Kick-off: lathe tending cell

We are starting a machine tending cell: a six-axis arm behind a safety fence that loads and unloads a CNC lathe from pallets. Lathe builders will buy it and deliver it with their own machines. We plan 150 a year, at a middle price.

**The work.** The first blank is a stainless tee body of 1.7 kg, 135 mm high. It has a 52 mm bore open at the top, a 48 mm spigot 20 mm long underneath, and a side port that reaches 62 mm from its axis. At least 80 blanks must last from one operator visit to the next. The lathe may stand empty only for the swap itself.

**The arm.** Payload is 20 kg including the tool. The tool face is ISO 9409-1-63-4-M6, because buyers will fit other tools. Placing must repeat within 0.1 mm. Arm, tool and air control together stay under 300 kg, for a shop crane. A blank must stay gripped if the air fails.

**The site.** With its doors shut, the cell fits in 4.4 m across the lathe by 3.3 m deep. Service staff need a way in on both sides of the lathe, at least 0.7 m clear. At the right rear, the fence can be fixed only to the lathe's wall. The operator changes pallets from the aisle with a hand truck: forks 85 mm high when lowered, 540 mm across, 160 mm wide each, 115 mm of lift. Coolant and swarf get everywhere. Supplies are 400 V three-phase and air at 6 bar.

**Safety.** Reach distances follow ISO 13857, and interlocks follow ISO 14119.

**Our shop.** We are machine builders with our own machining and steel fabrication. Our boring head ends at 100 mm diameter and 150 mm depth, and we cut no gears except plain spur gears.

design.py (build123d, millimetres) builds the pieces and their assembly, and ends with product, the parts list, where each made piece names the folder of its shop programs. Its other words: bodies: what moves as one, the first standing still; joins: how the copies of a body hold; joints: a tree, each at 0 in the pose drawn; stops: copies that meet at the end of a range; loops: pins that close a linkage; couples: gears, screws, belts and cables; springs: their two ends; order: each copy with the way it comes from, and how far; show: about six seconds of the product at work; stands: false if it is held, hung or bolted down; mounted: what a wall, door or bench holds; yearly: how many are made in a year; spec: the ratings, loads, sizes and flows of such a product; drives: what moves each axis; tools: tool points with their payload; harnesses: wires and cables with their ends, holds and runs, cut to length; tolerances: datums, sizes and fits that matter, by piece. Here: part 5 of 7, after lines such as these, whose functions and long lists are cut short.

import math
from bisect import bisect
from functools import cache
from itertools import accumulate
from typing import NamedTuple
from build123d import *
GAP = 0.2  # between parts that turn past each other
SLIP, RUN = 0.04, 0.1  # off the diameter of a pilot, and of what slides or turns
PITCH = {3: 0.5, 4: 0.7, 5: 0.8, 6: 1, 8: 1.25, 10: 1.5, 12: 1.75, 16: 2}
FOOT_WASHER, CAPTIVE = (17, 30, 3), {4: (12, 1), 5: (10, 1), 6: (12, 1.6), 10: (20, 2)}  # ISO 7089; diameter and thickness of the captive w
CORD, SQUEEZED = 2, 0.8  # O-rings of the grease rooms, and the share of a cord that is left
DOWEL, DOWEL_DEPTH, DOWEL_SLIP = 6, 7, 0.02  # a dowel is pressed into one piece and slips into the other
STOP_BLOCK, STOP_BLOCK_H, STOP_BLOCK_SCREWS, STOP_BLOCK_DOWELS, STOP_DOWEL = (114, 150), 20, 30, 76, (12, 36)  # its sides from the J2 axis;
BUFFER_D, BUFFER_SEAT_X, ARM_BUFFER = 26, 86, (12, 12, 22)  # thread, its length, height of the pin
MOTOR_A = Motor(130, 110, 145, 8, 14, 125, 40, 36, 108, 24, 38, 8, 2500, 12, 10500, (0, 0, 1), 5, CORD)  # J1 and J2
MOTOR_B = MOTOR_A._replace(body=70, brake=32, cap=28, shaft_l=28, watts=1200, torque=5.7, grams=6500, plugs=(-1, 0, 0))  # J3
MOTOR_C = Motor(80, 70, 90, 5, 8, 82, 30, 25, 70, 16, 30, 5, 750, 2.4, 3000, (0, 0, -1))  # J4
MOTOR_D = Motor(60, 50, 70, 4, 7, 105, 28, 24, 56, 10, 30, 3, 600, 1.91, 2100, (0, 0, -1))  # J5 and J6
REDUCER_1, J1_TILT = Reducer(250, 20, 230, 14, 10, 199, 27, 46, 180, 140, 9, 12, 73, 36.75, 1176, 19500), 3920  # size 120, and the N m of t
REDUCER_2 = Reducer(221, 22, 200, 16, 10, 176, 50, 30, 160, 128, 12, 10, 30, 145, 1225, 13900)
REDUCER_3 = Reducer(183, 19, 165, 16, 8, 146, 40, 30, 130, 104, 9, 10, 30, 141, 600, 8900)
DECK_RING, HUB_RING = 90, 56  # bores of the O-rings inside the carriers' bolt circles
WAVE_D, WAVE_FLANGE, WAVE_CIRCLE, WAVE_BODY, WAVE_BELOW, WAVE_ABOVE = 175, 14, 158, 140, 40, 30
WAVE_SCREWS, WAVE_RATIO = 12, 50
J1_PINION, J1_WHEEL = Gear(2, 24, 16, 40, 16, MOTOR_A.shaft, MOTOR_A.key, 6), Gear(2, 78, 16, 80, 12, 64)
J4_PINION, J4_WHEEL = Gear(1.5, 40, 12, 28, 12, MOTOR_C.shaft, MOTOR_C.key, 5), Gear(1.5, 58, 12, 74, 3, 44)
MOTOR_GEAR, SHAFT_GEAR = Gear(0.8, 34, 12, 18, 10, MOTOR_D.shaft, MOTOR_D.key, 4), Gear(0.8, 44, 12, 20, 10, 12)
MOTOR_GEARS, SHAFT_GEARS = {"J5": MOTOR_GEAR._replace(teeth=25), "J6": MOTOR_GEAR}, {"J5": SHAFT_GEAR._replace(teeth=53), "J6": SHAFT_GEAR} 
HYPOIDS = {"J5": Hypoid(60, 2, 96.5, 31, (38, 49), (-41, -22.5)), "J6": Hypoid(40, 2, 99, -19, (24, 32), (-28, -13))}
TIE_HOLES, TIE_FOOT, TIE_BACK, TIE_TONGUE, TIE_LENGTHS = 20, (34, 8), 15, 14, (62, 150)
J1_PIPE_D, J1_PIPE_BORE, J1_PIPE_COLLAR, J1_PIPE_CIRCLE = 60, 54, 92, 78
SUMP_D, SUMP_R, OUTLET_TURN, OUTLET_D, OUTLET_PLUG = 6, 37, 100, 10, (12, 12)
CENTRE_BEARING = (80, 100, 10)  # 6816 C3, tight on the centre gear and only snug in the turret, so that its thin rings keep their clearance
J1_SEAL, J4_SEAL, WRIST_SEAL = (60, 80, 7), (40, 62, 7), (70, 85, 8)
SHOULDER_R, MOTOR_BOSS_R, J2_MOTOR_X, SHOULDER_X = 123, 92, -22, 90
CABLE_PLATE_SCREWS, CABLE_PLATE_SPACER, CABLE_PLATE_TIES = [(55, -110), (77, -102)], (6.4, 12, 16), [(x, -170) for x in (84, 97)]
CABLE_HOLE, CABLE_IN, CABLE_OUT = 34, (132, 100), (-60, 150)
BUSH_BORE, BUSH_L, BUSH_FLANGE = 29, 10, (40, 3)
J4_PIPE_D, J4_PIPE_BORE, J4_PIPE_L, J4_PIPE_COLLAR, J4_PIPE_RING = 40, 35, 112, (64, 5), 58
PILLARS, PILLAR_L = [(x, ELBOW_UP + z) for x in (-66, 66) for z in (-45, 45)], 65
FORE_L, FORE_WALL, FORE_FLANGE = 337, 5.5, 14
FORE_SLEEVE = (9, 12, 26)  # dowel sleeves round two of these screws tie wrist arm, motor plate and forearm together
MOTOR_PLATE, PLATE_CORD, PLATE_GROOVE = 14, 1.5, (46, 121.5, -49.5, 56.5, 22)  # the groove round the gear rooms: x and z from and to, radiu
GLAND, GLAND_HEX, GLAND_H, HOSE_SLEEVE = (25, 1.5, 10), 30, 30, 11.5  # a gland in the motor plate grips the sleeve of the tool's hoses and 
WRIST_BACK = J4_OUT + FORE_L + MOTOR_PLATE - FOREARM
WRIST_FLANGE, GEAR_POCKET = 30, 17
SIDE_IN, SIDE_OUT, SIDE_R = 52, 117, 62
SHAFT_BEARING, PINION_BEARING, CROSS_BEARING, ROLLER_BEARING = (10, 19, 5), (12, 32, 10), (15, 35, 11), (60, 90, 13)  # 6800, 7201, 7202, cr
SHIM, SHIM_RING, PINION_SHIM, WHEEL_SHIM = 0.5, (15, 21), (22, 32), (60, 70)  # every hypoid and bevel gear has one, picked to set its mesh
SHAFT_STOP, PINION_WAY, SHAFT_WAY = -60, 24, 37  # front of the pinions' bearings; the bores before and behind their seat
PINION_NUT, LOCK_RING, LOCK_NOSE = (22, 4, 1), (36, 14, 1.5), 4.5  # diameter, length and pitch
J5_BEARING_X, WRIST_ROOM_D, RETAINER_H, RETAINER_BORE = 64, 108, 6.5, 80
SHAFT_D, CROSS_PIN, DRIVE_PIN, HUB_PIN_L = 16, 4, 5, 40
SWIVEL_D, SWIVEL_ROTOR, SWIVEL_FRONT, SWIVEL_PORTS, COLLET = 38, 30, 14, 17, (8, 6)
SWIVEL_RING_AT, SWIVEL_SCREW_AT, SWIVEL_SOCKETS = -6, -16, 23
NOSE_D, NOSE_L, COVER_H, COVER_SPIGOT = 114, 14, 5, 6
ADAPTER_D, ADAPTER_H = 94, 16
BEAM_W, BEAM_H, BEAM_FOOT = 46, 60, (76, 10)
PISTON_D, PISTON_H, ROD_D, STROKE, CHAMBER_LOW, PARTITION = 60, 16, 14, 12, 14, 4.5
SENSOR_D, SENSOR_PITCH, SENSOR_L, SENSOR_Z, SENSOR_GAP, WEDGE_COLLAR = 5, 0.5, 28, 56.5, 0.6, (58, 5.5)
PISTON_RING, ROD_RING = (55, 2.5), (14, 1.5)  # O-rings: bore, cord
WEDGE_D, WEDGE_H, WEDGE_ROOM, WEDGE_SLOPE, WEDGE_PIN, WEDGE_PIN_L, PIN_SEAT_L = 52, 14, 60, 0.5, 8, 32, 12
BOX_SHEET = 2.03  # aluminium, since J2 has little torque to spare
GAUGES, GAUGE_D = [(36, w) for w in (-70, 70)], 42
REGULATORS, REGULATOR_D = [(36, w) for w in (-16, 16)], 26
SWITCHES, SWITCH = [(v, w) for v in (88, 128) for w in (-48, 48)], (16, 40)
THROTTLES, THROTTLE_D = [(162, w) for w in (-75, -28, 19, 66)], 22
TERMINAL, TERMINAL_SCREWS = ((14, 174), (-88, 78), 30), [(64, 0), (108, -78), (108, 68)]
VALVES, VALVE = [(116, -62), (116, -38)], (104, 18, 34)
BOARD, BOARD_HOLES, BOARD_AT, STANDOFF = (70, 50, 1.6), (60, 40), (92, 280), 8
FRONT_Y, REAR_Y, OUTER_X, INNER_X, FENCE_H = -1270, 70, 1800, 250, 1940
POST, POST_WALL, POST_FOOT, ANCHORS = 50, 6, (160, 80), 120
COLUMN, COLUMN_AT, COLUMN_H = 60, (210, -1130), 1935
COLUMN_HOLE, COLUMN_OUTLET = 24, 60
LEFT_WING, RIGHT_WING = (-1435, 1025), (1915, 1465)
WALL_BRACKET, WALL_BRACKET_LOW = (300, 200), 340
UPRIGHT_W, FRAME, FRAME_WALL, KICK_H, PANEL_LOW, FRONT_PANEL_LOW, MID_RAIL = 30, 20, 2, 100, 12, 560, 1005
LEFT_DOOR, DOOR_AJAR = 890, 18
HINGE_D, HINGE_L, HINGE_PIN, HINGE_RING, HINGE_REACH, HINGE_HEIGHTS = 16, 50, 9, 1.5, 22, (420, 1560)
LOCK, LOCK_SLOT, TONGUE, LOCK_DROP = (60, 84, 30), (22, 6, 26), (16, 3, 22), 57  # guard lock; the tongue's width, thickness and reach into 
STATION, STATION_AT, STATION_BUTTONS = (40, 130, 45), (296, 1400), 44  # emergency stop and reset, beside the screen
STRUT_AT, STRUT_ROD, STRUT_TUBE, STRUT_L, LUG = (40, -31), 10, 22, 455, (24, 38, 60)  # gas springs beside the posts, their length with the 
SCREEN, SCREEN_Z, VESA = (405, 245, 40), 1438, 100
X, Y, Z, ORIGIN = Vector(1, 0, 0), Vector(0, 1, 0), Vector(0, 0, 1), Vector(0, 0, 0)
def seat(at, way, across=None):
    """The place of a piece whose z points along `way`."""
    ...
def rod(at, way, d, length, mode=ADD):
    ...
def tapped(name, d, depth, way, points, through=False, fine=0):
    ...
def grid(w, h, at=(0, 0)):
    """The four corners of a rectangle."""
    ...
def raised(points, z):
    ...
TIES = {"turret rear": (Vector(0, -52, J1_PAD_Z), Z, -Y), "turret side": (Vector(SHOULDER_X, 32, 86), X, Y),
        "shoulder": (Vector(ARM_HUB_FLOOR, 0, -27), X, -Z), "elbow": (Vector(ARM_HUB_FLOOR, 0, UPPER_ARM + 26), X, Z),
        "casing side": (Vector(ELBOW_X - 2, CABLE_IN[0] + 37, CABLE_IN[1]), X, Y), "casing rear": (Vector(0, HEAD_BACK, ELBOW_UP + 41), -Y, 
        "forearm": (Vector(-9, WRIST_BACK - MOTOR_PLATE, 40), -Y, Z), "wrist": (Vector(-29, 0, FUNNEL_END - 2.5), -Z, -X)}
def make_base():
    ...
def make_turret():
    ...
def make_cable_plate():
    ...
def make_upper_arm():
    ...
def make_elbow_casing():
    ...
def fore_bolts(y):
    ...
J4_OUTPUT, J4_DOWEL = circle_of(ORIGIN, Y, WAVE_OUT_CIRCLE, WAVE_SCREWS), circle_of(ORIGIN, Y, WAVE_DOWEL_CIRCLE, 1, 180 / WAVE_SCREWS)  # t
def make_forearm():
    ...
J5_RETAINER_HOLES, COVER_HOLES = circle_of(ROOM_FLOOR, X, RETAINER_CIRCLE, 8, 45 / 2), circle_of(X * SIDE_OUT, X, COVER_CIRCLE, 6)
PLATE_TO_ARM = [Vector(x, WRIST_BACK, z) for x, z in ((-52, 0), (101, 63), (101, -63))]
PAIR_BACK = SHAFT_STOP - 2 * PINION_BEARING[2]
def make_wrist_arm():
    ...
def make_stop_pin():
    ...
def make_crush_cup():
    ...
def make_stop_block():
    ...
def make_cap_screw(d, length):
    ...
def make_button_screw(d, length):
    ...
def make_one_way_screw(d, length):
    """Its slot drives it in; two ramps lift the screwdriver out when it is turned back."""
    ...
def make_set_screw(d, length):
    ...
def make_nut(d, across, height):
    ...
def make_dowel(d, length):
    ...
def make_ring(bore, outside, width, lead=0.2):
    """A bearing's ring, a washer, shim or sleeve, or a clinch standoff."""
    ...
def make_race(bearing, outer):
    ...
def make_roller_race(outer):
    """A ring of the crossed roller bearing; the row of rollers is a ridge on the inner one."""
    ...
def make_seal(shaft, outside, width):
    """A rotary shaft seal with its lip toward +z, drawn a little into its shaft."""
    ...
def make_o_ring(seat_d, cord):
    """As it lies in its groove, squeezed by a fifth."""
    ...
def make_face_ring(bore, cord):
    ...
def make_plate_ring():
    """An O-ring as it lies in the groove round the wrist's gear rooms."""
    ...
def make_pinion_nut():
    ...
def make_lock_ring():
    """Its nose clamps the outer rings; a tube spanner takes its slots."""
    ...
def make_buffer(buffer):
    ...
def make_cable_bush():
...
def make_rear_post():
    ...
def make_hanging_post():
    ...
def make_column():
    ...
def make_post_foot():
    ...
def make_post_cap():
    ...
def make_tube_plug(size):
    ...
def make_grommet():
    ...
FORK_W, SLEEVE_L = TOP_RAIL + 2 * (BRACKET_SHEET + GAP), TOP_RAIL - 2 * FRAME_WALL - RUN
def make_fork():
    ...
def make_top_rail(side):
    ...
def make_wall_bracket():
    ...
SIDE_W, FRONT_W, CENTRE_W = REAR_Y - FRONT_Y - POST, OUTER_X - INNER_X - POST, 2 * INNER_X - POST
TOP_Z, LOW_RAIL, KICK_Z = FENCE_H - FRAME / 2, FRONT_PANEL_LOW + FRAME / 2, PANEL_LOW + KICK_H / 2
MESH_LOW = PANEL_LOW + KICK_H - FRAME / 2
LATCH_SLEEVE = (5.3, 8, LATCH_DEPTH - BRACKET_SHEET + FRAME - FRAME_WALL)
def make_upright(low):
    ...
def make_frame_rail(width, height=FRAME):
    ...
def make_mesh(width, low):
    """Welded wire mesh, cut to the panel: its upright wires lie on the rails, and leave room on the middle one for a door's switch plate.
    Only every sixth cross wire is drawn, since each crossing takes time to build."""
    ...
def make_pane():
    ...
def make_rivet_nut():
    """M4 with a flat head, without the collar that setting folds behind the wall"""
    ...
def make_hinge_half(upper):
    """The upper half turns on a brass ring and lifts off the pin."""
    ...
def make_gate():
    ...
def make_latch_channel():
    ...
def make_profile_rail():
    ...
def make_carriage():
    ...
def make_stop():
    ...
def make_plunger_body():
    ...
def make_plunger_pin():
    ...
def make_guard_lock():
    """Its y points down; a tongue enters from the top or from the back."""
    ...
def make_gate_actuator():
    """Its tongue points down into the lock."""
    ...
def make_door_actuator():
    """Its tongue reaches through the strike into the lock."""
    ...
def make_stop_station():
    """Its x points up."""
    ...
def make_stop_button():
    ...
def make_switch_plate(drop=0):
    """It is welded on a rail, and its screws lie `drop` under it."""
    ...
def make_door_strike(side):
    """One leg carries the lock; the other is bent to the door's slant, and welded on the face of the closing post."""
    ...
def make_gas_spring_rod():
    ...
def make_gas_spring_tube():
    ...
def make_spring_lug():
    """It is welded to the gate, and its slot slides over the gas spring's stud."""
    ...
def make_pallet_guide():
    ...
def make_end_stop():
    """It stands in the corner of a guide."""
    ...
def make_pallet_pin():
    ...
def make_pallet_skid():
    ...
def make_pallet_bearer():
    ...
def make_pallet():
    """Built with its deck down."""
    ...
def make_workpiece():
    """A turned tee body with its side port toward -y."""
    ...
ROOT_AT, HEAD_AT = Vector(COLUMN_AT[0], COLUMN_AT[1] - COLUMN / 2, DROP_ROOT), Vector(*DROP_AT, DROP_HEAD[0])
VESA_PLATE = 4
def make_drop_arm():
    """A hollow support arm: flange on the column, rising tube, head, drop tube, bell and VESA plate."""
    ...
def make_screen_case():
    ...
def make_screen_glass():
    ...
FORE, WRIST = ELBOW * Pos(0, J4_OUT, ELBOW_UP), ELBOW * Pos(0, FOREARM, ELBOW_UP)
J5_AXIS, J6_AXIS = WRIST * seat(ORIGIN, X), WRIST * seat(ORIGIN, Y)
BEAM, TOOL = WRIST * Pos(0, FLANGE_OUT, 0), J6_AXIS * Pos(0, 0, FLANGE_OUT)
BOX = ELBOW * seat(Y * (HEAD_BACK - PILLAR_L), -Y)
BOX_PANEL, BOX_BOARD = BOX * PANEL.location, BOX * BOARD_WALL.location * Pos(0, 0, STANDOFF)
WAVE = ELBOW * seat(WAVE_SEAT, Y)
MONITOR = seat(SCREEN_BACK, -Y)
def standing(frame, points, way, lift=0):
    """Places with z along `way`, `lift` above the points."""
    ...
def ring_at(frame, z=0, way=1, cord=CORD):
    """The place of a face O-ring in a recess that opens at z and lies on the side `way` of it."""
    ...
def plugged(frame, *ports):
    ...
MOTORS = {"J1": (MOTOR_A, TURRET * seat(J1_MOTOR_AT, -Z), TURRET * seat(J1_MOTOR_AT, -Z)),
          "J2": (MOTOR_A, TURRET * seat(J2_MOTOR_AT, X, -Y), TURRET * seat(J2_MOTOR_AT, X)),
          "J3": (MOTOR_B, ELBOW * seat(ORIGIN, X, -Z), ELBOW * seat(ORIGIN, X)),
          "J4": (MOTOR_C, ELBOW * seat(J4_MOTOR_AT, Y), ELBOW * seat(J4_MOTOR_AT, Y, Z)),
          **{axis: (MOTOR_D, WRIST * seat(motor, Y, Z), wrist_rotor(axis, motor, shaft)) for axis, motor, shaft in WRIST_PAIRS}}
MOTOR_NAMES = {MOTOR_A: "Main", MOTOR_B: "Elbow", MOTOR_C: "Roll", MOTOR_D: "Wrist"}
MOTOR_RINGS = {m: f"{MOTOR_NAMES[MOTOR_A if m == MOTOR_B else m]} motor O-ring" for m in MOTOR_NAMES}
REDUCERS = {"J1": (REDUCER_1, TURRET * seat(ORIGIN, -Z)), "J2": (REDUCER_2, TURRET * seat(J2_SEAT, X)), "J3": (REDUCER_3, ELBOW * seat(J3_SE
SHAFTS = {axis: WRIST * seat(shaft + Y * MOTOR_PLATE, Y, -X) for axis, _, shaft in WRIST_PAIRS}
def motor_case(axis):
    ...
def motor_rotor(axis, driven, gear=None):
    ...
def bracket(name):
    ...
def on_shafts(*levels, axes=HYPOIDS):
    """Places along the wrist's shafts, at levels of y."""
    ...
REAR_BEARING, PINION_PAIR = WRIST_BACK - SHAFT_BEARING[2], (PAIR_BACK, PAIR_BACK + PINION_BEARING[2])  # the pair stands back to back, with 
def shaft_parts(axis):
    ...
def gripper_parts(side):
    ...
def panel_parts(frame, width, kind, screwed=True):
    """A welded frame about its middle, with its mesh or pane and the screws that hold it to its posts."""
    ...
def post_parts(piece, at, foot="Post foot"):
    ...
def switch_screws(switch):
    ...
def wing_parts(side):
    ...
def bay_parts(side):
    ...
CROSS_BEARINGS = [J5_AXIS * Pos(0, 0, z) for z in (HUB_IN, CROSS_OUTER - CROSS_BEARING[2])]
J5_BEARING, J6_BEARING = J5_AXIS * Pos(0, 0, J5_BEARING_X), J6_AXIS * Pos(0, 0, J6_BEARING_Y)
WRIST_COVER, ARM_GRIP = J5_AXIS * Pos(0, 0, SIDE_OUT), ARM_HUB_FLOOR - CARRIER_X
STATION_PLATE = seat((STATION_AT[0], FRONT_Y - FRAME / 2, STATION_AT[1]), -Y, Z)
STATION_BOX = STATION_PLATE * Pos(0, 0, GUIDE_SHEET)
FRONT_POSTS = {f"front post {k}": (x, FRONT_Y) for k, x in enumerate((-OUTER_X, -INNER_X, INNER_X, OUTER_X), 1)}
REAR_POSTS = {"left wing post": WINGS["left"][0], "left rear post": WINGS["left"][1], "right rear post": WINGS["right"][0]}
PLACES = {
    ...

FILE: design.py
    "forearm": {"Forearm": [FORE], "J4 cable pipe": [FORE * seat(ORIGIN, Y)], "J4 pipe O-ring": ring_at(WAVE, WAVE_ABOVE),
                "J4 reducer output": [WAVE], "J4 output screw": standing(FORE, J4_OUTPUT, Y, FORE_FLANGE), "Dowel": standing(FORE, J4_DOWEL, Y, -DOWEL_DEPTH)},
    "wrist arm": {
        "Wrist arm": [WRIST], "Wrist screw": standing(WRIST, fore_bolts(WRIST_BACK + WRIST_FLANGE - 8), Y), "Motor plate": [WRIST], "Hose gland": [WRIST * seat(Y * WRIST_BACK, Y)],
        "Motor plate screw": standing(WRIST, PLATE_TO_ARM, -Y, MOTOR_PLATE - PLATE_SINK), "Shaft bearing outer ring": on_shafts(REAR_BEARING),
        "Pinion bearing outer ring": on_shafts(*PINION_PAIR), "Pinion shim": on_shafts(SHAFT_STOP), "Lock ring": on_shafts(PAIR_BACK), "Plate O-ring": [WRIST],
        "Roller bearing outer ring": [J5_BEARING], "Wrist seal": [J5_AXIS * Pos(0, 0, SIDE_IN)], "J5 retainer": [J5_AXIS * Pos(0, 0, HUB_END)],
        "Retainer screw": standing(WRIST, J5_RETAINER_HOLES, X, GAP + RETAINER_H - RETAINER_SINK), "Wrist cover": [WRIST_COVER], "Cover screw": standing(WRIST, COVER_HOLES, X, COVER_H),
        "Cover O-ring": [WRIST_COVER * Pos(0, 0, -COVER_SPIGOT / 2)], "Port plug": plugged(WRIST_COVER, WRIST_INLET),
        "Dowel sleeve": standing(WRIST, fore_bolts(WRIST_BACK - (MOTOR_PLATE + FORE_SLEEVE[2]) / 2)[2:], Y)},
    "wrist": {
        "Wrist housing": [J6_AXIS], "J5 hub": [J5_AXIS], "Roller bearing inner ring": [J5_BEARING], "J5 hypoid wheel": [J5_AXIS], "Cross bearing outer ring": CROSS_BEARINGS,
        "Wheel shim": [J5_AXIS * Pos(0, 0, HUB_END)], "Hub pin": standing(J5_AXIS, HUB_PINS, Z, RING_WEB - HUB_PIN_L),
        "Hub screw": standing(J5_AXIS, HUB_HOLES, Z, RING_WEB), "Swivel stator": [J6_AXIS], "Roller bearing outer ring": [J6_BEARING],
        "Nose ring": [J6_AXIS], "Wrist seal": [J6_AXIS * seat(Z * NOSE_END, -Z)], "Nose screw": standing(J6_AXIS, NOSE_HOLES, Z, NOSE_L - NOSE_SINK),
        "Stator O-ring": [J6_AXIS * Pos(0, 0, SWIVEL_RING_AT)], "Swivel set screw": standing(J6_AXIS, SWIVEL_SCREW.points, -X, -1 - RUN / 2), "Port plug": plugged(J6_AXIS, WRIST_OUTLET)},
    "cross shaft": {"Bevel pinion": [J5_AXIS], "Cross bearing inner ring": CROSS_BEARINGS, "J6 hypoid wheel": [J5_AXIS], "J6 wheel screw": [J5_AXIS * Pos(0, 0, J6_TIPS)],
                    "Shim": [J5_AXIS * Pos(0, 0, z) for z in (HUB_IN - SHIM, CROSS_OUTER)], "Cross spacer": [J5_AXIS * Pos(0, 0, HUB_IN + CROSS_BEARING[2])],
                    "Preload shim": [J5_AXIS * Pos(0, 0, HUB_IN + CROSS_BEARING[2] + CROSS_SPACER)]},
    "flange": {
        "Tool flange": [J6_AXIS], "Bevel wheel": [J6_AXIS], "Roller bearing inner ring": [J6_BEARING], "Flange screw": standing(J6_AXIS, FLANGE_HOLES, Z, -FLANGE_SINK),
        "Wheel shim": [J6_BEARING * Pos(0, 0, -SHIM)], "Flange pin": standing(J6_AXIS, FLANGE_PINS, Z, -DOWEL_DEPTH),
        "Swivel rotor": [J6_AXIS], "Rotor O-ring": [J6_AXIS * Pos(0, 0, FLANGE_RING_AT)], "Dowel": standing(TOOL, [TOOL_DOWEL, *raised(BEAM_DOWELS, ADAPTER_H)], Z, -DOWEL_DEPTH),
        "Tool adapter": [TOOL], "Tool screw": standing(TOOL, TOOL_HOLES, Z, ADAPTER_H - ADAPTER_SINK),
        "Swivel set screw": [TOOL * seat(SET_SCREW_AT - Y * 2, Y)], "Gripper beam": [BEAM], "Beam screw": standing(BEAM, BEAM_CUTS[0].points, Y, BEAM_FOOT[1])},
    "valve box": {
        "Box chassis": [BOX], "Edge trim": [BOX], "Box screw": standing(BOX, raised(PILLARS, BOX_SHEET), Z), "Clinch nut": [BOX * seat(at - way * 2 * BOX_SHEET, -way) for at, way in HOOD_HOLES],
        "Board standoff": standing(BOX_BOARD, raised(grid(*BOARD_HOLES), -STANDOFF), Z), "Valve board": [BOX_BOARD], "Board screw": standing(BOX_BOARD, raised(grid(*BOARD_HOLES), BOARD[2]), Z),
        "Terminal block": [BOX_PANEL], "Solenoid valve": standing(BOX_PANEL, raised(VALVES, -TERMINAL[2]), Z), "Terminal screw": standing(BOX_PANEL, raised(TERMINAL_SCREWS, BOX_SHEET), Z),
        **{name: standing(BOX_PANEL, raised(points, 0), Z) for name, points in (("Gauge", GAUGES), ("Regulator", REGULATORS), ("Pressure switch", SWITCHES), ("Throttle", THROTTLES))},
        "Box hood": [BOX], "Hood screw": [BOX * seat(at, way) for at, way in HOOD_HOLES],
        "Breather": [BOX * BREATHER.location], "Bulkhead nut": [BOX * BREATHER.location * seat(-Z * BOX_SHEET, -Z)]},
    **{f"{axis} motor": motor_case(axis) for axis in MOTORS},
    "J1 rotor": motor_rotor("J1", "J1 pinion", J1_PINION), "J2 rotor": motor_rotor("J2", "J2 input gear"), "J3 rotor": motor_rotor("J3", "J3 input gear"),
    "J4 rotor": motor_rotor("J4", "J4 pinion", J4_PINION), **{f"{axis} rotor": motor_rotor(axis, f"{axis} motor gear", MOTOR_GEARS[axis]) for axis in SHAFTS},
    **{f"{axis} shaft": shaft_parts(axis) for axis in SHAFTS}, **{f"{name} bracket": bracket(name) for name in TIES}, **gripper_parts("upper"), **gripper_parts("lower"),
    **{name: {**post_parts("Front post", at, "Orange foot" if at[0] == INNER_X else "Post foot"), "Post plug": [Pos(*at, FENCE_H)]} for name, at in FRONT_POSTS.items()},
    **{name: post_parts("Rear post", at) for name, at in REAR_POSTS.items()},
    "hanging post": {"Wall bracket": [Pos(*RIGHT_WING, WALL_BRACKET_LOW)], "Hanging post": [Pos(RIGHT_WING)]},
    "column": {"Orange foot": [Pos(COLUMN_AT) * Rot(0, 0, 90)], "Column": [Pos(COLUMN_AT)], "Column plug": [Pos(*COLUMN_AT, COLUMN_H)], "Drop arm": [Pos()],
               "Grommet": [Pos(COLUMN_AT) * seat((0, COLUMN / 2, COLUMN_OUTLET), Y)],
               "Drop arm screw": standing(Pos(), [(ROOT_AT.X, ROOT_AT.Y, z) for z in DROP_SCREWS], -Y, 8),
               "Screen case": [MONITOR], "Screen glass": [MONITOR], "VESA screw": standing(MONITOR, raised(grid(VESA, VESA), 0), -Z, VESA_PLATE)},
    "centre panel": panel_parts(Pos(0, FRONT_Y, 0), CENTRE_W, "Centre"), **bay_parts("left"), **bay_parts("right"), **wing_parts("left"), **wing_parts("right"),

    "stop station": {"Switch plate": [STATION_PLATE], "Stop station": [STATION_BOX], "Switch screw": switch_screws(STATION_BOX),
                     **{name: [STATION_BOX * Pos(side * STATION_BUTTONS, 0, STATION[2])] for name, side in (("Stop button", 1), ("Reset button", -1))}}}


def places(piece):
    return [place for group in PLACES.values() for place in group.get(piece, [])]


def place_of(piece):
    only, = places(piece)
    return only


# Thread and length of the screws. Those of the arm and its tool are set with thread locker, which also seals the ones that reach into grease.
CAP_SCREWS = {
    "Foot bolt": (16, 45), "J1 carrier screw": (12, 40), "J2 carrier screw": (10, 40), "J3 carrier screw": (10, 40), "J1 case screw": (10, 25), "J2 case screw": (10, 30),
    "J3 case screw": (8, 25), "Main motor screw": (8, 25), "Elbow motor screw": (8, 25), "Roll motor screw": (5, 16), "Wrist motor screw": (4, 16), "Input gear screw": (6, 20),
    "Pipe screw": (5, 16), "Plate screw": (6, 16), "Socket screw": (4, 10), "Earth screw": (5, 6), "Plate bracket screw": (5, 8), "Bracket screw": (5, 10), "J4 housing screw": (6, 25), "J4 wheel screw": (4, 12),
    "J4 output screw": (6, 25), "Wrist screw": (8, 55), "Motor plate screw": (5, 20), "Hub screw": (4, 40), "Nose screw": (4, 16), "J6 wheel screw": (6, 16),
    "Flange screw": (4, 40), "Tool screw": (6, 16), "Beam screw": (5, 20), "Gripper bolt": (6, 90), "Tie screw": (5, 80), "Wedge screw": (6, 25), "Finger screw": (5, 12),
    "Box screw": (8, 12), "Board screw": (3, 8), "Panel screw": (6, 10), "Rail screw": (5, 16), "Latch bolt": (5, 45), "Switch screw": (4, 16),
    "Fork screw": (8, 12), "Rail bolt": (8, 55), "Drop arm screw": (6, 16), "VESA screw": (4, 10), "Stop block screw": (12, 25), "Cup screw": (6, 12), "Chip cover screw": (3, 8),
    "Cable plate screw": (6, 30)}
BUTTON_SCREWS = {"Cover screw": (4, 12), "Retainer screw": (4, 12), "Terminal screw": (4, 8), "Hood screw": (4, 8), "Pane screw": (4, 16), "Gate screw": (5, 8)}
ONE_WAY_SCREWS = {"Actuator screw": (4, 8), "Door actuator screw": (4, 16)}  # the tongues of the guard locks come off only by drilling, as ISO 14119 asks
SET_SCREWS = {"Grease plug": (8, 10), "Port plug": (6, 8), "Outlet plug": OUTLET_PLUG, "Swivel set screw": (6, 30),
              **{f"{name} set screw": (g.screw, round((g.hub - g.bore) / 2)) for name, g in (("J1 pinion", J1_PINION), ("J4 pinion", J4_PINION), ("J5 motor gear", MOTOR_GEAR), ("J6 motor gear", MOTOR_GEAR))}}
SCREWS = CAP_SCREWS | BUTTON_SCREWS | ONE_WAY_SCREWS
WITH_WASHER = ("J2 carrier screw", "J3 carrier screw", "J4 output screw", "Gate screw", "Pane screw")  # they bear on aluminium or plastic, or over a wide hole
# Bore and cord of the O-rings
FACE_RINGS = {**{f"{axis} case O-ring": (r.pilot + 1, CORD) for axis, (r, _) in REDUCERS.items()}, **{name: (m.pilot + 1, m.cord) for m, name in MOTOR_RINGS.items()},
              "J1 carrier O-ring": (DECK_RING, CORD), "J2 carrier O-ring": (HUB_RING, CORD), "J3 carrier O-ring": (HUB_RING, CORD),
              "J1 pipe O-ring": (J1_PIPE_D + 1, CORD), "J4 housing O-ring": (WAVE_BODY + 1, CORD), "J4 pipe O-ring": (J4_PIPE_RING, CORD)}
GROOVE_RINGS = {"Piston O-ring": PISTON_RING, "Rod O-ring": ROD_RING, "Cover O-ring": (WRIST_ROOM_D - 4, CORD), "Stator O-ring": (SWIVEL_D - 4, CORD), "Rotor O-ring": (SWIVEL_ROTOR, CORD)}


@cache
def make_screw(piece):
    """z = 0 is the face that bears on the work."""
    d, length = SCREWS[piece]
    plain = (make_cap_screw if piece in CAP_SCREWS else make_button_screw if piece in BUTTON_SCREWS else make_one_way_screw)(d, length)
    if piece not in WITH_WASHER:
        return plain
    with BuildPart() as screw:
        add(Pos(0, 0, CAPTIVE[d][1]) * plain)
        rod(ORIGIN, Z, *CAPTIVE[d])
    return screw.part


if __name__ == "__main__":
    assembly = Compound(children=[
        place_of("Pedestal base") * make_pedestal_base(),  # Pedestal base-1
        place_of("Pedestal top") * make_pedestal_top(),  # Pedestal top-1
        *[place * make_pedestal_leg() for place in places("Pedestal leg")],  # Pedestal leg
        place_of("Base") * make_base(),  # Base-1
        *[place * make_ring(*FOOT_WASHER, 0) for place in places("Foot washer")],  # Foot washer
        *[place * make_screw("Foot bolt") for place in places("Foot bolt")],  # Foot bolt
        place_of("J1 reducer carrier") * make_reducer_carrier(REDUCER_1),  # J1 reducer carrier-1
        *[place * make_screw("J1 carrier screw") for place in places("J1 carrier screw")],  # J1 carrier screw
        place_of("J1 carrier O-ring") * make_face_ring(*FACE_RINGS["J1 carrier O-ring"]),  # J1 carrier O-ring-1
        place_of("J1 pipe O-ring") * make_face_ring(*FACE_RINGS["J1 pipe O-ring"]),  # J1 pipe O-ring-1
        place_of("J1 cable pipe") * make_j1_pipe(),  # J1 cable pipe-1
        *[place * make_screw("Pipe screw") for place in places("Pipe screw")],  # Pipe screw
        place_of("Outlet plug") * make_set_screw(*OUTLET_PLUG),  # Outlet plug-1
        place_of("Connector plate") * make_connector_plate(),  # Connector plate-1
        *[place * make_screw("Plate screw") for place in places("Plate screw")],  # Plate screw
        place_of("Power socket") * make_main_socket(),  # Power socket-1
        place_of("Signal socket") * make_main_socket(),  # Signal socket-1
        place_of("Battery case") * make_battery_case(),  # Battery case-1
        *[place * make_screw("Socket screw") for place in places("Socket screw")],  # Socket screw
        place_of("Tool socket") * make_bulkhead(13),  # Tool socket-1
        place_of("Air inlet") * make_bulkhead(6 + GAP),  # Air inlet-1
        *[place * make_nut(16, 24, 8) for place in places("Bulkhead nut")],  # Bulkhead nut
        place_of("Earth screw") * make_screw("Earth screw"),  # Earth screw-1
        *[place * make_cable_bracket(TIE_LENGTHS[1]) for place in places("Long cable bracket")],  # Long cable bracket
        *[place * make_screw("Plate bracket screw") for place in places("Plate bracket screw")],  # Plate bracket screw
        place_of("Turret") * make_turret(),  # Turret-1
        place_of("J1 seal") * make_seal(*J1_SEAL),  # J1 seal-1
        place_of("Centre bearing outer ring") * make_race(CENTRE_BEARING, True),  # Centre bearing outer ring-1
        *[place * make_grease_nipple() for place in places("Grease nipple")],  # Grease nipple
        *[place * make_set_screw(*SET_SCREWS["Port plug"]) for place in places("Port plug")],  # Port plug
        place_of("J1 reducer case") * make_reducer_case(REDUCER_1),  # J1 reducer case-1
        *[place * make_screw("J1 case screw") for place in places("J1 case screw")],  # J1 case screw
        place_of("J1 case O-ring") * make_face_ring(*FACE_RINGS["J1 case O-ring"]),  # J1 case O-ring-1
        place_of("J2 reducer case") * make_reducer_case(REDUCER_2),  # J2 reducer case-1
        *[place * make_screw("J2 case screw") for place in places("J2 case screw")],  # J2 case screw
        place_of("J2 case O-ring") * make_face_ring(*FACE_RINGS["J2 case O-ring"]),  # J2 case O-ring-1
        place_of("Cable plate") * make_cable_plate(),  # Cable plate-1
        *[place * make_ring(*CABLE_PLATE_SPACER) for place in places("Cable plate spacer")],  # Cable plate spacer
        *[place * make_screw("Cable plate screw") for place in places("Cable plate screw")],  # Cable plate screw
        place_of("Stop pin") * make_stop_pin(),  # Stop pin-1
        place_of("Stop block") * make_stop_block(),  # Stop block-1
        *[place * make_dowel(*STOP_DOWEL) for place in places("Stop dowel")],  # Stop dowel
        *[place * make_screw("Stop block screw") for place in places("Stop block screw")],  # Stop block screw
        *[place * make_crush_cup() for place in places("Crush cup")],  # Crush cup
        *[place * make_screw("Cup screw") for place in places("Cup screw")],  # Cup screw
        *[place * make_buffer(ARM_BUFFER) for place in places("Buffer pin")],  # Buffer pin
        place_of("J1 centre gear") * make_centre_gear(),  # J1 centre gear-1
        place_of("Centre bearing inner ring") * make_race(CENTRE_BEARING, False),  # Centre bearing inner ring-1
        place_of("Upper arm") * make_upper_arm(),  # Upper arm-1
        place_of("J2 reducer carrier") * make_reducer_carrier(REDUCER_2),  # J2 reducer carrier-1
        *[place * make_screw("J2 carrier screw") for place in places("J2 carrier screw")],  # J2 carrier screw
        place_of("J2 carrier O-ring") * make_face_ring(*FACE_RINGS["J2 carrier O-ring"]),  # J2 carrier O-ring-1
        place_of("J3 reducer carrier") * make_reducer_carrier(REDUCER_3),  # J3 reducer carrier-1
        *[place * make_screw("J3 carrier screw") for place in places("J3 carrier screw")],  # J3 carrier screw
        place_of("J3 carrier O-ring") * make_face_ring(*FACE_RINGS["J3 carrier O-ring"]),  # J3 carrier O-ring-1
        *[place * make_set_screw(*SET_SCREWS["Grease plug"]) for place in places("Grease plug")],  # Grease plug
        place_of("Elbow casing") * make_elbow_casing(),  # Elbow casing-1
        place_of("J3 reducer case") * make_reducer_case(REDUCER_3),  # J3 reducer case-1
        *[place * make_screw("J3 case screw") for place in places("J3 case screw")],  # J3 case screw
        place_of("J3 case O-ring") * make_face_ring(*FACE_RINGS["J3 case O-ring"]),  # J3 case O-ring-1
        place_of("J4 reducer housing") * make_wave_housing(),  # J4 reducer housing-1
        place_of("J4 seal") * make_seal(*J4_SEAL),  # J4 seal-1
        *[place * make_screw("J4 housing screw") for place in places("J4 housing screw")],  # J4 housing screw
        *[place * make_pillar() for place in places("Box pillar")],  # Box pillar
        place_of("J4 housing O-ring") * make_face_ring(*FACE_RINGS["J4 housing O-ring"]),  # J4 housing O-ring-1
        *[place * make_cable_bush() for place in places("Cable bush")],  # Cable bush
        place_of("J4 reducer input") * make_wave_input(),  # J4 reducer input-1
        place_of("J4 wheel") * make_gear(J4_WHEEL),  # J4 wheel-1
        *[place * make_screw("J4 wheel screw") for place in places("J4 wheel screw")],  # J4 wheel screw
        place_of("Forearm") * make_forearm(),  # Forearm-1
        place_of("J4 cable pipe") * make_j4_pipe(),  # J4 cable pipe-1
        place_of("J4 pipe O-ring") * make_face_ring(*FACE_RINGS["J4 pipe O-ring"]),  # J4 pipe O-ring-1
        place_of("J4 reducer output") * make_wave_output(),  # J4 reducer output-1
        *[place * make_screw("J4 output screw") for place in places("J4 output screw")],  # J4 output screw
        place_of("Wrist arm") * make_wrist_arm(),  # Wrist arm-1
        *[place * make_screw("Wrist screw") for place in places("Wrist screw")],  # Wrist screw
        place_of("Motor plate") * make_motor_plate(),  # Motor plate-1
        place_of("Hose gland") * make_hose_gland(),  # Hose gland-1
        *[place * make_screw("Motor plate screw") for place in places("Motor plate screw")],  # Motor plate screw
        *[place * make_race(SHAFT_BEARING, True) for place in places("Shaft bearing outer ring")],  # Shaft bearing outer ring
        *[place * make_race(PINION_BEARING, True) for place in places("Pinion bearing outer ring")],  # Pinion bearing outer ring
        *[place * make_ring(*PINION_SHIM, SHIM, 0) for place in places("Pinion shim")],  # Pinion shim
        *[place * make_lock_ring() for place in places("Lock ring")],  # Lock ring
        place_of("Plate O-ring") * make_plate_ring(),  # Plate O-ring-1
        *[place * make_ring(*FORE_SLEEVE, 0.5) for place in places("Dowel sleeve")],  # Dowel sleeve
        *[place * make_roller_race(True) for place in places("Roller bearing outer ring")],  # Roller bearing outer ring
        *[place * make_seal(*WRIST_SEAL) for place in places("Wrist seal")],  # Wrist seal
        place_of("J5 retainer") * make_j5_retainer(),  # J5 retainer-1
        *[place * make_screw("Retainer screw") for place in places("Retainer screw")],  # Retainer screw
        place_of("Wrist cover") * make_wrist_cover(),  # Wrist cover-1
        *[place * make_screw("Cover screw") for place in places("Cover screw")],  # Cover screw
        place_of("Cover O-ring") * make_o_ring(WRIST_ROOM_D - 2 * SQUEEZED * CORD, CORD),  # Cover O-ring-1
        *[place * make_dowel(DOWEL, 2 * DOWEL_DEPTH) for place in places("Dowel")],  # Dowel
        *[place * make_ring(*SHIM_RING, SHIM, 0) for place in places("Shim")],  # Shim
        place_of("Wrist housing") * make_wrist_housing(),  # Wrist housing-1
        place_of("J5 hub") * make_j5_hub(),  # J5 hub-1
        *[place * make_roller_race(False) for place in places("Roller bearing inner ring")],  # Roller bearing inner ring
        place_of("J5 hypoid wheel") * make_j5_wheel(),  # J5 hypoid wheel-1
        *[place * make_ring(*WHEEL_SHIM, SHIM, 0) for place in places("Wheel shim")],  # Wheel shim
        *[place * make_dowel(DRIVE_PIN, HUB_PIN_L) for place in places("Hub pin")],  # Hub pin
        *[place * make_race(CROSS_BEARING, True) for place in places("Cross bearing outer ring")],  # Cross bearing outer ring
        *[place * make_screw("Hub screw") for place in places("Hub screw")],  # Hub screw
        place_of("Swivel stator") * make_swivel_stator(),  # Swivel stator-1
        place_of("Nose ring") * make_nose_ring(),  # Nose ring-1
        *[place * make_screw("Nose screw") for place in places("Nose screw")],  # Nose screw
        place_of("Stator O-ring") * make_o_ring(SWIVEL_D - 2 * SQUEEZED * CORD, CORD),  # Stator O-ring-1
        *[place * make_set_screw(*SET_SCREWS["Swivel set screw"]) for place in places("Swivel set screw")],  # Swivel set screw
        place_of("Bevel pinion") * make_bevel_pinion(),  # Bevel pinion-1
        *[place * make_race(CROSS_BEARING, False) for place in places("Cross bearing inner ring")],  # Cross bearing inner ring
        place_of("J6 hypoid wheel") * make_j6_wheel(),  # J6 hypoid wheel-1
        place_of("J6 wheel screw") * make_screw("J6 wheel screw"),  # J6 wheel screw-1
        place_of("Cross spacer") * make_ring(*SHIM_RING, CROSS_SPACER),  # Cross spacer-1
        place_of("Preload shim") * make_ring(*SHIM_RING, SHIM, 0),  # Preload shim-1
        place_of("Tool flange") * make_tool_flange(),  # Tool flange-1
        place_of("Bevel wheel") * make_bevel_wheel(),  # Bevel wheel-1
        *[place * make_dowel(DRIVE_PIN, 2 * DOWEL_DEPTH) for place in places("Flange pin")],  # Flange pin
        *[place * make_screw("Flange screw") for place in places("Flange screw")],  # Flange screw
        place_of("Swivel rotor") * make_swivel_rotor(),  # Swivel rotor-1
        place_of("Rotor O-ring") * make_o_ring(SWIVEL_ROTOR, CORD),  # Rotor O-ring-1
        place_of("Tool adapter") * make_tool_adapter(),  # Tool adapter-1
        *[place * make_screw("Tool screw") for place in places("Tool screw")],  # Tool screw
        place_of("Gripper beam") * make_gripper_beam(),  # Gripper beam-1
        *[place * make_screw("Beam screw") for place in places("Beam screw")],  # Beam screw
        place_of("Box chassis") * make_box_chassis(),  # Box chassis-1
        place_of("Edge trim") * make_edge_trim(),  # Edge trim-1
        *[place * make_screw("Box screw") for place in places("Box screw")],  # Box screw
        *[place * make_clinch_nut() for place in places("Clinch nut")],  # Clinch nut
        *[place * make_ring(3, STANDOFF_D, STANDOFF) for place in places("Board standoff")],  # Board standoff
        place_of("Valve board") * make_valve_board(),  # Valve board-1
        *[place * make_screw("Board screw") for place in places("Board screw")],  # Board screw
        place_of("Terminal block") * make_terminal_block(),  # Terminal block-1
        *[place * make_valve() for place in places("Solenoid valve")],  # Solenoid valve
        *[place * make_screw("Terminal screw") for place in places("Terminal screw")],  # Terminal screw
        *[place * make_knob(GAUGE_D, 5) for place in places("Gauge")],  # Gauge
        *[place * make_knob(REGULATOR_D, 18) for place in places("Regulator")],  # Regulator
        *[place * make_pressure_switch() for place in places("Pressure switch")],  # Pressure switch
        *[place * make_knob(THROTTLE_D, 10) for place in places("Throttle")],  # Throttle
        place_of("Box hood") * make_box_hood(),  # Box hood-1
        *[place * make_screw("Hood screw") for place in places("Hood screw")],  # Hood screw
        place_of("Breather") * make_breather(),  # Breather-1
        *[place * make_stator(MOTOR_A) for place in places("Main motor stator")],  # Main motor stator
        *[place * make_brake(MOTOR_A) for place in places("Main motor brake")],  # Main motor brake
        *[place * make_encoder(MOTOR_A) for place in places("Main motor encoder")],  # Main motor encoder
        *[place * make_screw("Main motor screw") for place in places("Main motor screw")],  # Main motor screw
        *[place * make_face_ring(*FACE_RINGS["Main motor O-ring"]) for place in places("Main motor O-ring")],  # Main motor O-ring
        place_of("Elbow motor stator") * make_stator(MOTOR_B),  # Elbow motor stator-1
        place_of("Elbow motor brake") * make_brake(MOTOR_B),  # Elbow motor brake-1
        place_of("Elbow motor encoder") * make_encoder(MOTOR_B),  # Elbow motor encoder-1
        *[place * make_screw("Elbow motor screw") for place in places("Elbow motor screw")],  # Elbow motor screw
        place_of("Roll motor stator") * make_stator(MOTOR_C),  # Roll motor stator-1
        place_of("Roll motor brake") * make_brake(MOTOR_C),  # Roll motor brake-1
        place_of("Roll motor encoder") * make_encoder(MOTOR_C),  # Roll motor encoder-1
        *[place * make_screw("Roll motor screw") for place in places("Roll motor screw")],  # Roll motor screw
        place_of("Roll motor O-ring") * make_face_ring(*FACE_RINGS["Roll motor O-ring"]),  # Roll motor O-ring-1
        *[place * make_stator(MOTOR_D) for place in places("Wrist motor stator")],  # Wrist motor stator
        *[place * make_brake(MOTOR_D) for place in places("Wrist motor brake")],  # Wrist motor brake
        *[place * make_encoder(MOTOR_D) for place in places("Wrist motor encoder")],  # Wrist motor encoder
        *[place * make_screw("Wrist motor screw") for place in places("Wrist motor screw")],  # Wrist motor screw
        *[place * make_face_ring(*FACE_RINGS["Wrist motor O-ring"]) for place in places("Wrist motor O-ring")],  # Wrist motor O-ring
        *[place * make_rotor(MOTOR_A) for place in places("Main motor rotor")],  # Main motor rotor
        place_of("J1 pinion") * make_gear(J1_PINION),  # J1 pinion-1
        place_of("J1 pinion set screw") * make_set_screw(*SET_SCREWS["J1 pinion set screw"]),  # J1 pinion set screw-1
        place_of("J2 input gear") * make_input_gear(MOTOR_A, REDUCER_2, J2_MOTOR_X),  # J2 input gear-1
        *[place * make_screw("Input gear screw") for place in places("Input gear screw")],  # Input gear screw
        place_of("Elbow motor rotor") * make_rotor(MOTOR_B),  # Elbow motor rotor-1
        place_of("J3 input gear") * make_input_gear(MOTOR_B, REDUCER_3, 0),  # J3 input gear-1
        place_of("Roll motor rotor") * make_rotor(MOTOR_C),  # Roll motor rotor-1
        place_of("J4 pinion") * make_gear(J4_PINION),  # J4 pinion-1
        place_of("J4 pinion set screw") * make_set_screw(*SET_SCREWS["J4 pinion set screw"]),  # J4 pinion set screw-1
        *[place * make_rotor(MOTOR_D) for place in places("Wrist motor rotor")],  # Wrist motor rotor
        place_of("J5 motor gear") * make_gear(MOTOR_GEARS["J5"]),  # J5 motor gear-1
        place_of("J5 motor gear set screw") * make_set_screw(*SET_SCREWS["J5 motor gear set screw"]),  # J5 motor gear set screw-1
        place_of("J6 motor gear") * make_gear(MOTOR_GEARS["J6"]),  # J6 motor gear-1
        place_of("J6 motor gear set screw") * make_set_screw(*SET_SCREWS["J6 motor gear set screw"]),  # J6 motor gear set screw-1
        *[place * make_wrist_shaft() for place in places("Wrist shaft")],  # Wrist shaft
        place_of("J5 shaft gear") * make_gear(SHAFT_GEARS["J5"]),  # J5 shaft gear-1
        place_of("J6 shaft gear") * make_gear(SHAFT_GEARS["J6"]),  # J6 shaft gear-1
        place_of("J5 hypoid pinion") * make_hypoid_pinion(HYPOIDS["J5"]),  # J5 hypoid pinion-1
        *[place * make_dowel(CROSS_PIN, SHAFT_GEAR.hub) for place in places("Gear pin")],  # Gear pin
        *[place * make_dowel(CROSS_PIN, SHAFT_D) for place in places("Shank pin")],  # Shank pin
        *[place * make_race(SHAFT_BEARING, False) for place in places("Shaft bearing inner ring")],  # Shaft bearing inner ring
        place_of("J6 hypoid pinion") * make_hypoid_pinion(HYPOIDS["J6"]),  # J6 hypoid pinion-1
        *[place * make_race(PINION_BEARING, False) for place in places("Pinion bearing inner ring")],  # Pinion bearing inner ring
        *[place * make_pinion_nut() for place in places("Pinion nut")],  # Pinion nut
        *[place * make_cable_bracket(TIE_LENGTHS[0]) for place in places("Short cable bracket")],  # Short cable bracket
        *[place * make_screw("Bracket screw") for place in places("Bracket screw")],  # Bracket screw
        *[place * make_gripper_cover() for place in places("Gripper cover")],  # Gripper cover
        *[place * make_screw("Gripper bolt") for place in places("Gripper bolt")],  # Gripper bolt
        *[place * make_gripper_cylinder() for place in places("Gripper cylinder")],  # Gripper cylinder
        *[place * make_gripper_head() for place in places("Gripper head")],  # Gripper head
        *[place * make_o_ring(PISTON_D - 2 * SQUEEZED * PISTON_RING[1], PISTON_RING[1]) for place in places("Piston O-ring")],  # Piston O-ring
        *[place * make_o_ring(*ROD_RING) for place in places("Rod O-ring")],  # Rod O-ring
        *[place * make_screw("Tie screw") for place in places("Tie screw")],  # Tie screw
        *[place * make_fitting() for place in places("Air fitting")],  # Air fitting
        *[place * make_grip_spring() for place in places("Grip spring")],  # Grip spring
        *[place * make_sensor() for place in places("Grip sensor")],  # Grip sensor
        *[place * make_nut(SENSOR_D, 8, 2.5) for place in places("Sensor nut")],  # Sensor nut
        *[place * make_piston() for place in places("Piston")],  # Piston
        *[place * make_wedge() for place in places("Wedge")],  # Wedge
        *[place * make_screw("Wedge screw") for place in places("Wedge screw")],  # Wedge screw
        *[place * make_dowel(WEDGE_PIN, WEDGE_PIN_L) for place in places("Wedge pin")],  # Wedge pin
        *[place * make_jaw() for place in places("Jaw")],  # Jaw
        *[place * make_chip_cover() for place in places("Chip cover")],  # Chip cover
        *[place * make_screw("Chip cover screw") for place in places("Chip cover screw")],  # Chip cover screw
        *[place * make_finger() for place in places("Finger")],  # Finger
        *[place * make_screw("Finger screw") for place in places("Finger screw")],  # Finger screw
        *[place * make_post_foot() for place in places("Post foot")],  # Post foot
        *[place * make_front_post() for place in places("Front post")],  # Front post
        *[place * make_tube_plug(POST) for place in places("Post plug")],  # Post plug
        *[place * make_post_foot() for place in places("Orange foot")],  # Orange foot
        *[place * make_rear_post() for place in places("Rear post")],  # Rear post
        place_of("Wall bracket") * make_wall_bracket(),  # Wall bracket-1
        place_of("Hanging post") * make_hanging_post(),  # Hanging post-1
        place_of("Column") * make_column(),  # Column-1
        place_of("Column plug") * make_tube_plug(COLUMN),  # Column plug-1
        place_of("Drop arm") * make_drop_arm(),  # Drop arm-1
        place_of("Grommet") * make_grommet(),  # Grommet-1
        *[place * make_screw("Drop arm screw") for place in places("Drop arm screw")],  # Drop arm screw
        place_of("Screen case") * make_screen_case(),  # Screen case-1
        place_of("Screen glass") * make_screen_glass(),  # Screen glass-1
        *[place * make_screw("VESA screw") for place in places("VESA screw")],  # VESA screw
        *[place * make_upright(PANEL_LOW) for place in places("Upright")],  # Upright
        *[place * make_frame_rail(CENTRE_W) for place in places("Centre rail")],  # Centre rail
        place_of("Centre kick tube") * make_frame_rail(CENTRE_W, KICK_H),  # Centre kick tube-1
        *[place * make_rivet_nut() for place in places("Rivet nut")],  # Rivet nut
        place_of("Pane") * make_pane(),  # Pane-1
        *[place * make_screw("Pane screw") for place in places("Pane screw")],  # Pane screw
        *[place * make_screw("Panel screw") for place in places("Panel screw")],  # Panel screw
        *[place * make_frame_rail(SIDE_W) for place in places("Side rail")],  # Side rail
        *[place * make_frame_rail(SIDE_W, KICK_H) for place in places("Side kick tube")],  # Side kick tube
        *[place * make_mesh(SIDE_W, MESH_LOW) for place in places("Side mesh")],  # Side mesh
        *[place * make_upright(FRONT_PANEL_LOW) for place in places("Short upright")],  # Short upright
        *[place * make_frame_rail(FRONT_W) for place in places("Front rail")],  # Front rail
        *[place * make_mesh(FRONT_W, LOW_RAIL) for place in places("Front mesh")],  # Front mesh
        *[place * make_switch_plate(LOCK_DROP) for place in places("Lock plate")],  # Lock plate
        *[place * make_switch_plate() for place in places("Switch plate")],  # Switch plate
        *[place * make_profile_rail() for place in places("Gate rail")],  # Gate rail
        *[place * make_screw("Rail screw") for place in places("Rail screw")],  # Rail screw
        *[place * make_stop() for place in places("Stop")],  # Stop
        *[place * make_latch_channel() for place in places("Latch channel")],  # Latch channel
        *[place * make_screw("Latch bolt") for place in places("Latch bolt")],  # Latch bolt
        *[place * make_nut(5, 8, 4.7) for place in places("Latch nut")],  # Latch nut
        *[place * make_ring(*LATCH_SLEEVE) for place in places("Latch sleeve")],  # Latch sleeve
        *[place * make_guard_lock() for place in places("Guard lock")],  # Guard lock
        *[place * make_screw("Switch screw") for place in places("Switch screw")],  # Switch screw
        *[place * make_gas_spring_rod() for place in places("Gas spring rod")],  # Gas spring rod
        *[place * make_pallet_guide() for place in places("Pallet guide")],  # Pallet guide
        *[place * make_pallet_pin() for place in places("Pallet pin")],  # Pallet pin
        *[place * make_end_stop() for place in places("End stop")],  # End stop
        *[place * make_pallet_bearer() for place in places("Pallet bearer")],  # Pallet bearer
        *[place * make_pallet_skid() for place in places("Pallet skid")],  # Pallet skid
        *[place * make_pallet() for place in places("Pallet")],  # Pallet
        *[place * make_workpiece() for place in places("Workpiece")],  # Workpiece
        *[place * make_gate() for place in places("Gate")],  # Gate
        *[place * make_carriage() for place in places("Carriage")],  # Carriage
        *[place * make_screw("Gate screw") for place in places("Gate screw")],  # Gate screw
        *[place * make_gas_spring_tube() for place in places("Gas spring tube")],  # Gas spring tube
        *[place * make_spring_lug() for place in places("Spring lug")],  # Spring lug
        *[place * make_nut(8, 13, 4) for place in places("Spring nut")],  # Spring nut
        *[place * make_plunger_body() for place in places("Plunger body")],  # Plunger body
        *[place * make_nut(16, 24, 8) for place in places("Plunger nut")],  # Plunger nut
        *[place * make_gate_actuator() for place in places("Gate actuator")],  # Gate actuator
        *[place * make_screw("Actuator screw") for place in places("Actuator screw")],  # Actuator screw
        *[place * make_plunger_pin() for place in places("Plunger pin")],  # Plunger pin
        *[place * make_post_cap() for place in places("Post cap")],  # Post cap
        *[place * make_fork() for place in places("Fork")],  # Fork
        *[place * make_screw("Fork screw") for place in places("Fork screw")],  # Fork screw
        place_of("Left top rail") * make_top_rail("left"),  # Left top rail-1
        *[place * make_screw("Rail bolt") for place in places("Rail bolt")],  # Rail bolt
        *[place * make_nut(8, 13, 6.8) for place in places("Rail nut")],  # Rail nut
        *[place * make_ring(8.4, 13, SLEEVE_L) for place in places("Rail sleeve")],  # Rail sleeve
        *[place * make_hinge_half(False) for place in places("Hinge pin half")],  # Hinge pin half
        place_of("Left door strike") * make_door_strike("left"),  # Left door strike-1
        place_of("Right door strike") * make_door_strike("right"),  # Right door strike-1
        *[place * make_frame_rail(LEFT_DOOR) for place in places("Door rail")],  # Door rail
        place_of("Door kick tube") * make_frame_rail(LEFT_DOOR, KICK_H),  # Door kick tube-1
        place_of("Door mesh") * make_mesh(LEFT_DOOR, MESH_LOW),  # Door mesh-1
        *[place * make_hinge_half(True) for place in places("Hinge socket half")],  # Hinge socket half
        *[place * make_door_actuator() for place in places("Door actuator")],  # Door actuator
        *[place * make_screw("Door actuator screw") for place in places("Door actuator screw")],  # Door actuator screw
        place_of("Right top rail") * make_top_rail("right"),  # Right top rail-1
        place_of("Stop station") * make_stop_station(),  # Stop station-1
        place_of("Stop button") * make_stop_button(),  # Stop button-1
        place_of("Reset button") * make_knob(22, 8),  # Reset button-1
    ])


# ======== Product ========
YELLOW, GREY, ORANGE, OLIVE = "#ecd544 paint", "#585a5a paint", "#e08240 paint", "#c2b62e paint"
IRON, ALLOY, BAR = "cast iron", "aluminium A356", "aluminium 6061-T6"
MILD, C45, CASE_STEEL, TOUGH = "mild steel S235", "steel C45", "case-hardening steel 16MnCr5", "alloy steel 42CrMo4"


def made(material, finish, *names):
    return {name: {"folder": name.lower().replace(" ", "_"), "material": material, "finish": finish} for name in names}


def bought(name, material, finish, grams, cuts=(), threads=(), **more):
    holes = [{"male": False, "d": c.d, "pitch": c.pitch, "from": list(p), "to": list(p - c.way * c.depth)} for c in cuts for p in c.points]
    return {"bought": name, "material": material, "finish": finish, "grams": round(grams, 1), **({"threads": [*holes, *threads]} if holes or threads else {}), **more}


def stud(d, pitch, length, top=0):
    return [{"male": True, "d": d, "pitch": pitch, "from": [0, 0, top], "to": [0, 0, top - length]}]


def screw_piece(name):
    (d, length), cap = SCREWS[name], name in CAP_SCREWS
    if name in ONE_WAY_SCREWS:
        return bought(f"one-way slotted security screw M{d} x {length}, round head, A2", "stainless steel", "stainless steel", 0.6 + length / 12, threads=stud(d, PITCH[d], length))
    if name not in WITH_WASHER:
        return {"bought": f"ISO{4762 if cap else 7380} M{d}x{length}"}
    return bought(f"socket {'cap' if cap else 'button'} screw M{d} x {length} with captive washer, class 10.9", "alloy steel", "blackened steel", {4: 2.6, 5: 2.4, 6: 8.5, 10: 37}[d],
                  threads=stud(d, PITCH[d], length - CAPTIVE[d][1]))


def motor_pieces(m):
    name, title = f"AC servo motor 400 V {m.watts} W, {m.torque} N m, 5500 rpm at most, flange {m.square}, IP67, with brake and absolute encoder", f"{MOTOR_NAMES[m]} motor"
    return {f"{title} stator": bought(name, "steel", YELLOW, 0.56 * m.grams), f"{title} rotor": bought(name, "steel", "bright steel", 0.26 * m.grams, shaft_thread(m)),
            f"{title} brake": bought(name, "steel", YELLOW, 0.14 * m.grams), f"{title} encoder": bought(name, "PBT-GF30", YELLOW, 0.04 * m.grams)}


def reducer_pieces(axis, gear, share):
    r, _ = REDUCERS[axis]
    name = f"cycloidal reducer with main bearings and seal, {r.ratio} to 1, {r.torque} N m" + f", {J1_TILT} N m of tilt" * (axis == "J1")
    return {f"{axis} reducer case": bought(name, "alloy steel", "grey steel", 0.35 * r.grams), gear: bought(name, "alloy steel", "bright steel", share * r.grams),
            f"{axis} reducer carrier": bought(name, "alloy steel", "bright steel", (0.65 - share) * r.grams, carrier_threads(r))}


WAVE_UNIT = f"hollow-shaft strain wave reducer with output bearing, size 40, {WAVE_RATIO} to 1, 137 N m"
ROLLER_UNIT, SWIVEL_UNIT = "crossed roller bearing 60 x 90 x 13, split outer ring, 24.3 kN", "rotary union for air, 4 passages, 4 mm push-in ports, 10 bar, with slip ring of 4 ways, 24 V 1 A"
TERMINAL_UNIT = "valve terminal 24 V 4 W: two 5/2 double solenoid valves, regulators, gauges, pressure switches, throttles"
RAIL_UNIT, PLUNGER_UNIT = "profile rail and carriage 20", "spring-loaded indexing pin with knob, M16x1.5, 8 across, 8 of travel"

GAS_SPRING = f"gas spring {STRUT_ROD}/{STRUT_TUBE}, stroke 400, 100 N, M8 at both ends"  # the pair carries the gate's 200 N
HINGE_UNIT, SCREEN_UNIT = f"weld-on lift-off hinge with leaves, {HINGE_D} x {2 * HINGE_L}", "touch panel 15.6 inch, 24 V 25 W, Ethernet, VESA 100"
LOCK_UNIT = "guard-locking safety switch 24 V 7 W, locked without power, 1000 N, two channels, escape release, with lead"
STATION_UNIT = "enclosure with emergency stop button, two channels, and reset button, 24 V, with lead"
PIECES = {
    **made(IRON, "#3c3d3e paint", "Base"), **made(IRON, YELLOW, "Turret"), **made(ALLOY, YELLOW, "Upper arm", "Elbow casing", "Forearm", "Wrist arm"),
    **made(BAR, YELLOW, "Motor plate", "Wrist cover", "Wrist housing", "Nose ring"), **made(BAR, OLIVE, "Gripper cylinder"), **made(BAR, "aluminium", "Piston"),
    **made(BAR, "#45484a paint", "Tool adapter", "Gripper beam", "Gripper cover", "Gripper head"),
    **made(CASE_STEEL, "bright steel", "J1 pinion", "J4 pinion", "J4 wheel", "J5 motor gear", "J5 shaft gear", "J6 motor gear", "J6 shaft gear"),
    **made(CASE_STEEL, "blackened steel", "Jaw", "Finger"),
    **made(TOUGH, "blackened steel", "Wrist shaft", "J5 hub", "Tool flange", "Wedge"), **made(C45, "blackened steel", "J1 cable pipe", "J4 cable pipe", "J5 retainer", "Stop pin", "Stop block"),
    **made("spring steel", "bright steel", "Grip spring"), **made(MILD, "zinc steel", "Short cable bracket", "Long cable bracket", "Crush cup", "Chip cover"), **made(MILD, "#2c2d2e paint", "Connector plate"),
    **made(MILD, YELLOW, "Cable plate"),
    **made("aluminium 5052-H32", GREY, "Box chassis", "Box hood"),
    **made(MILD, GREY, "Pedestal base", "Pedestal leg", "Pedestal top", "Post foot", "Post cap", "Fork", "Left top rail", "Right top rail", "Upright", "Short upright",
           "Side rail", "Front rail", "Centre rail", "Door rail", "Side kick tube", "Centre kick tube", "Door kick tube", "Gate", "Latch channel", "Pallet", "Pallet skid", "Pallet bearer", "Switch plate", "Lock plate",
           "Spring lug"),
    **made(MILD, ORANGE, "Front post", "Rear post", "Hanging post", "Column", "Wall bracket", "Pallet guide", "Pallet pin", "End stop", "Left door strike", "Right door strike"),
    "Orange foot": {"folder": "post_foot", "material": MILD, "finish": ORANGE},
    **made("PC", "clear", "Pane"), **made("FR4", "green plastic", "Valve board"),
    **{name: screw_piece(name) for name in SCREWS},
    **{name: {"bought": f"ISO4026 M{d}x{length}"} for name, (d, length) in SET_SCREWS.items()},
    **{name: {"bought": f"ORING {bore}x{cord}"} for name, (bore, cord) in (FACE_RINGS | GROOVE_RINGS).items()},
    **{name: {"bought": standard} for name, standard in {
        "Foot washer": "ISO7089 M16", "Latch nut": "ISO4032 M5", "Rail nut": "ISO4032 M8", "Spring nut": "ISO4035 M8", "Bulkhead nut": "ISO4035 M16x1.5", "Plunger nut": "ISO4035 M16x1.5",
        "Gear pin": "ISO2338 4x20", "Shank pin": "ISO2338 4x16", "Dowel": "ISO2338 6x14", "Sensor nut": "ISO4035 M5x0.5", "Clinch nut": "CLINCH M4", "Board standoff": f"STANDOFF M3x{STANDOFF}"}.items()},
    **{name: bought(f"hardened dowel pin {d} m6 x {length}, steel, ISO 8734", "bearing steel", "bright steel", grams)
       for name, d, length, grams in (("Wedge pin", WEDGE_PIN, WEDGE_PIN_L, 12.5), ("Hub pin", DRIVE_PIN, HUB_PIN_L, 6), ("Flange pin", DRIVE_PIN, 2 * DOWEL_DEPTH, 2), ("Stop dowel", *STOP_DOWEL, 31))},
    "Dowel sleeve": bought("hardened dowel sleeve {} x {} x {}, steel".format(*FORE_SLEEVE), "bearing steel", "bright steel", 10),
    **{f"{kind} bearing {ring} ring": bought("{}, {} x {} x {}".format(name, *size), "bearing steel", "bright steel", share * grams)
       for kind, name, size, grams in (("Shaft", "deep groove ball bearing 6800", SHAFT_BEARING, 5), ("Cross", "angular contact ball bearing 7202 B, matched for light preload", CROSS_BEARING, 45),
                                       ("Pinion", "angular contact ball bearing 7201 B, matched for light preload", PINION_BEARING, 37), ("Centre", "deep groove ball bearing 6816 C3", CENTRE_BEARING, 150)) for ring, share in (("outer", 0.67), ("inner", 0.33))},
    **{name: bought("shim ring {} x {} x {}, steel".format(*size, SHIM), "steel", "bright steel", grams)
       for name, size, grams in (("Shim", SHIM_RING, 0.7), ("Pinion shim", PINION_SHIM, 1.7), ("Wheel shim", WHEEL_SHIM, 4))},
    "Cross spacer": bought("bearing spacer ring {:g} x {:g} x {:g}, hardened, faces ground parallel".format(*SHIM_RING, CROSS_SPACER), "bearing steel", "bright steel", 7),
    "Preload shim": bought("precision shim ring {} x {} x {}, hardened steel, picked from steps of 0.01".format(*SHIM_RING, SHIM), "steel", "bright steel", 0.7),
    "Pinion nut": bought("self-locking slotted nut M12x1, size KM 1", "steel", "bright steel", 7, [tapped("thread", PINION_BEARING[0], PINION_NUT[1], Z, [ORIGIN], True, PINION_NUT[2])]),
    "Lock ring": bought("slotted lock ring M36x1.5 with outside thread, for a bearing's outer ring", "steel", "blackened steel", 48, threads=stud(LOCK_RING[0], LOCK_RING[2], LOCK_RING[1] - LOCK_NOSE, -LOCK_NOSE)),
    "Buffer pin": bought(f"buffer pin {BUFFER_D} x {ARM_BUFFER[2]}, steel with a polyurethane skin, stud M{ARM_BUFFER[0]}", "steel", "blackened steel", 90,
                         threads=stud(ARM_BUFFER[0], PITCH[ARM_BUFFER[0]], ARM_BUFFER[1])),
    "Plate O-ring": bought(f"O-ring 100 x {PLATE_CORD}, NBR", "rubber NBR", "black rubber", 0.7),
    "Cable bush": bought(f"cable bush for a hole of {CABLE_HOLE}, {BUSH_BORE} bore", "rubber NBR", "black rubber", 5),
    "Hose gland": bought(f"cable gland M{GLAND[0]}x{GLAND[1]}, nickel-plated brass, IP68, for 9 to 17", "brass", "nickel", 55, threads=stud(*GLAND)),
    "Grip sensor": bought("inductive sensor M5x0.5, 24 V, PNP, 1.5 range, with lead and M5 plug", "stainless steel", "stainless steel", 4, threads=stud(SENSOR_D, SENSOR_PITCH, SENSOR_L, SENSOR_L)),
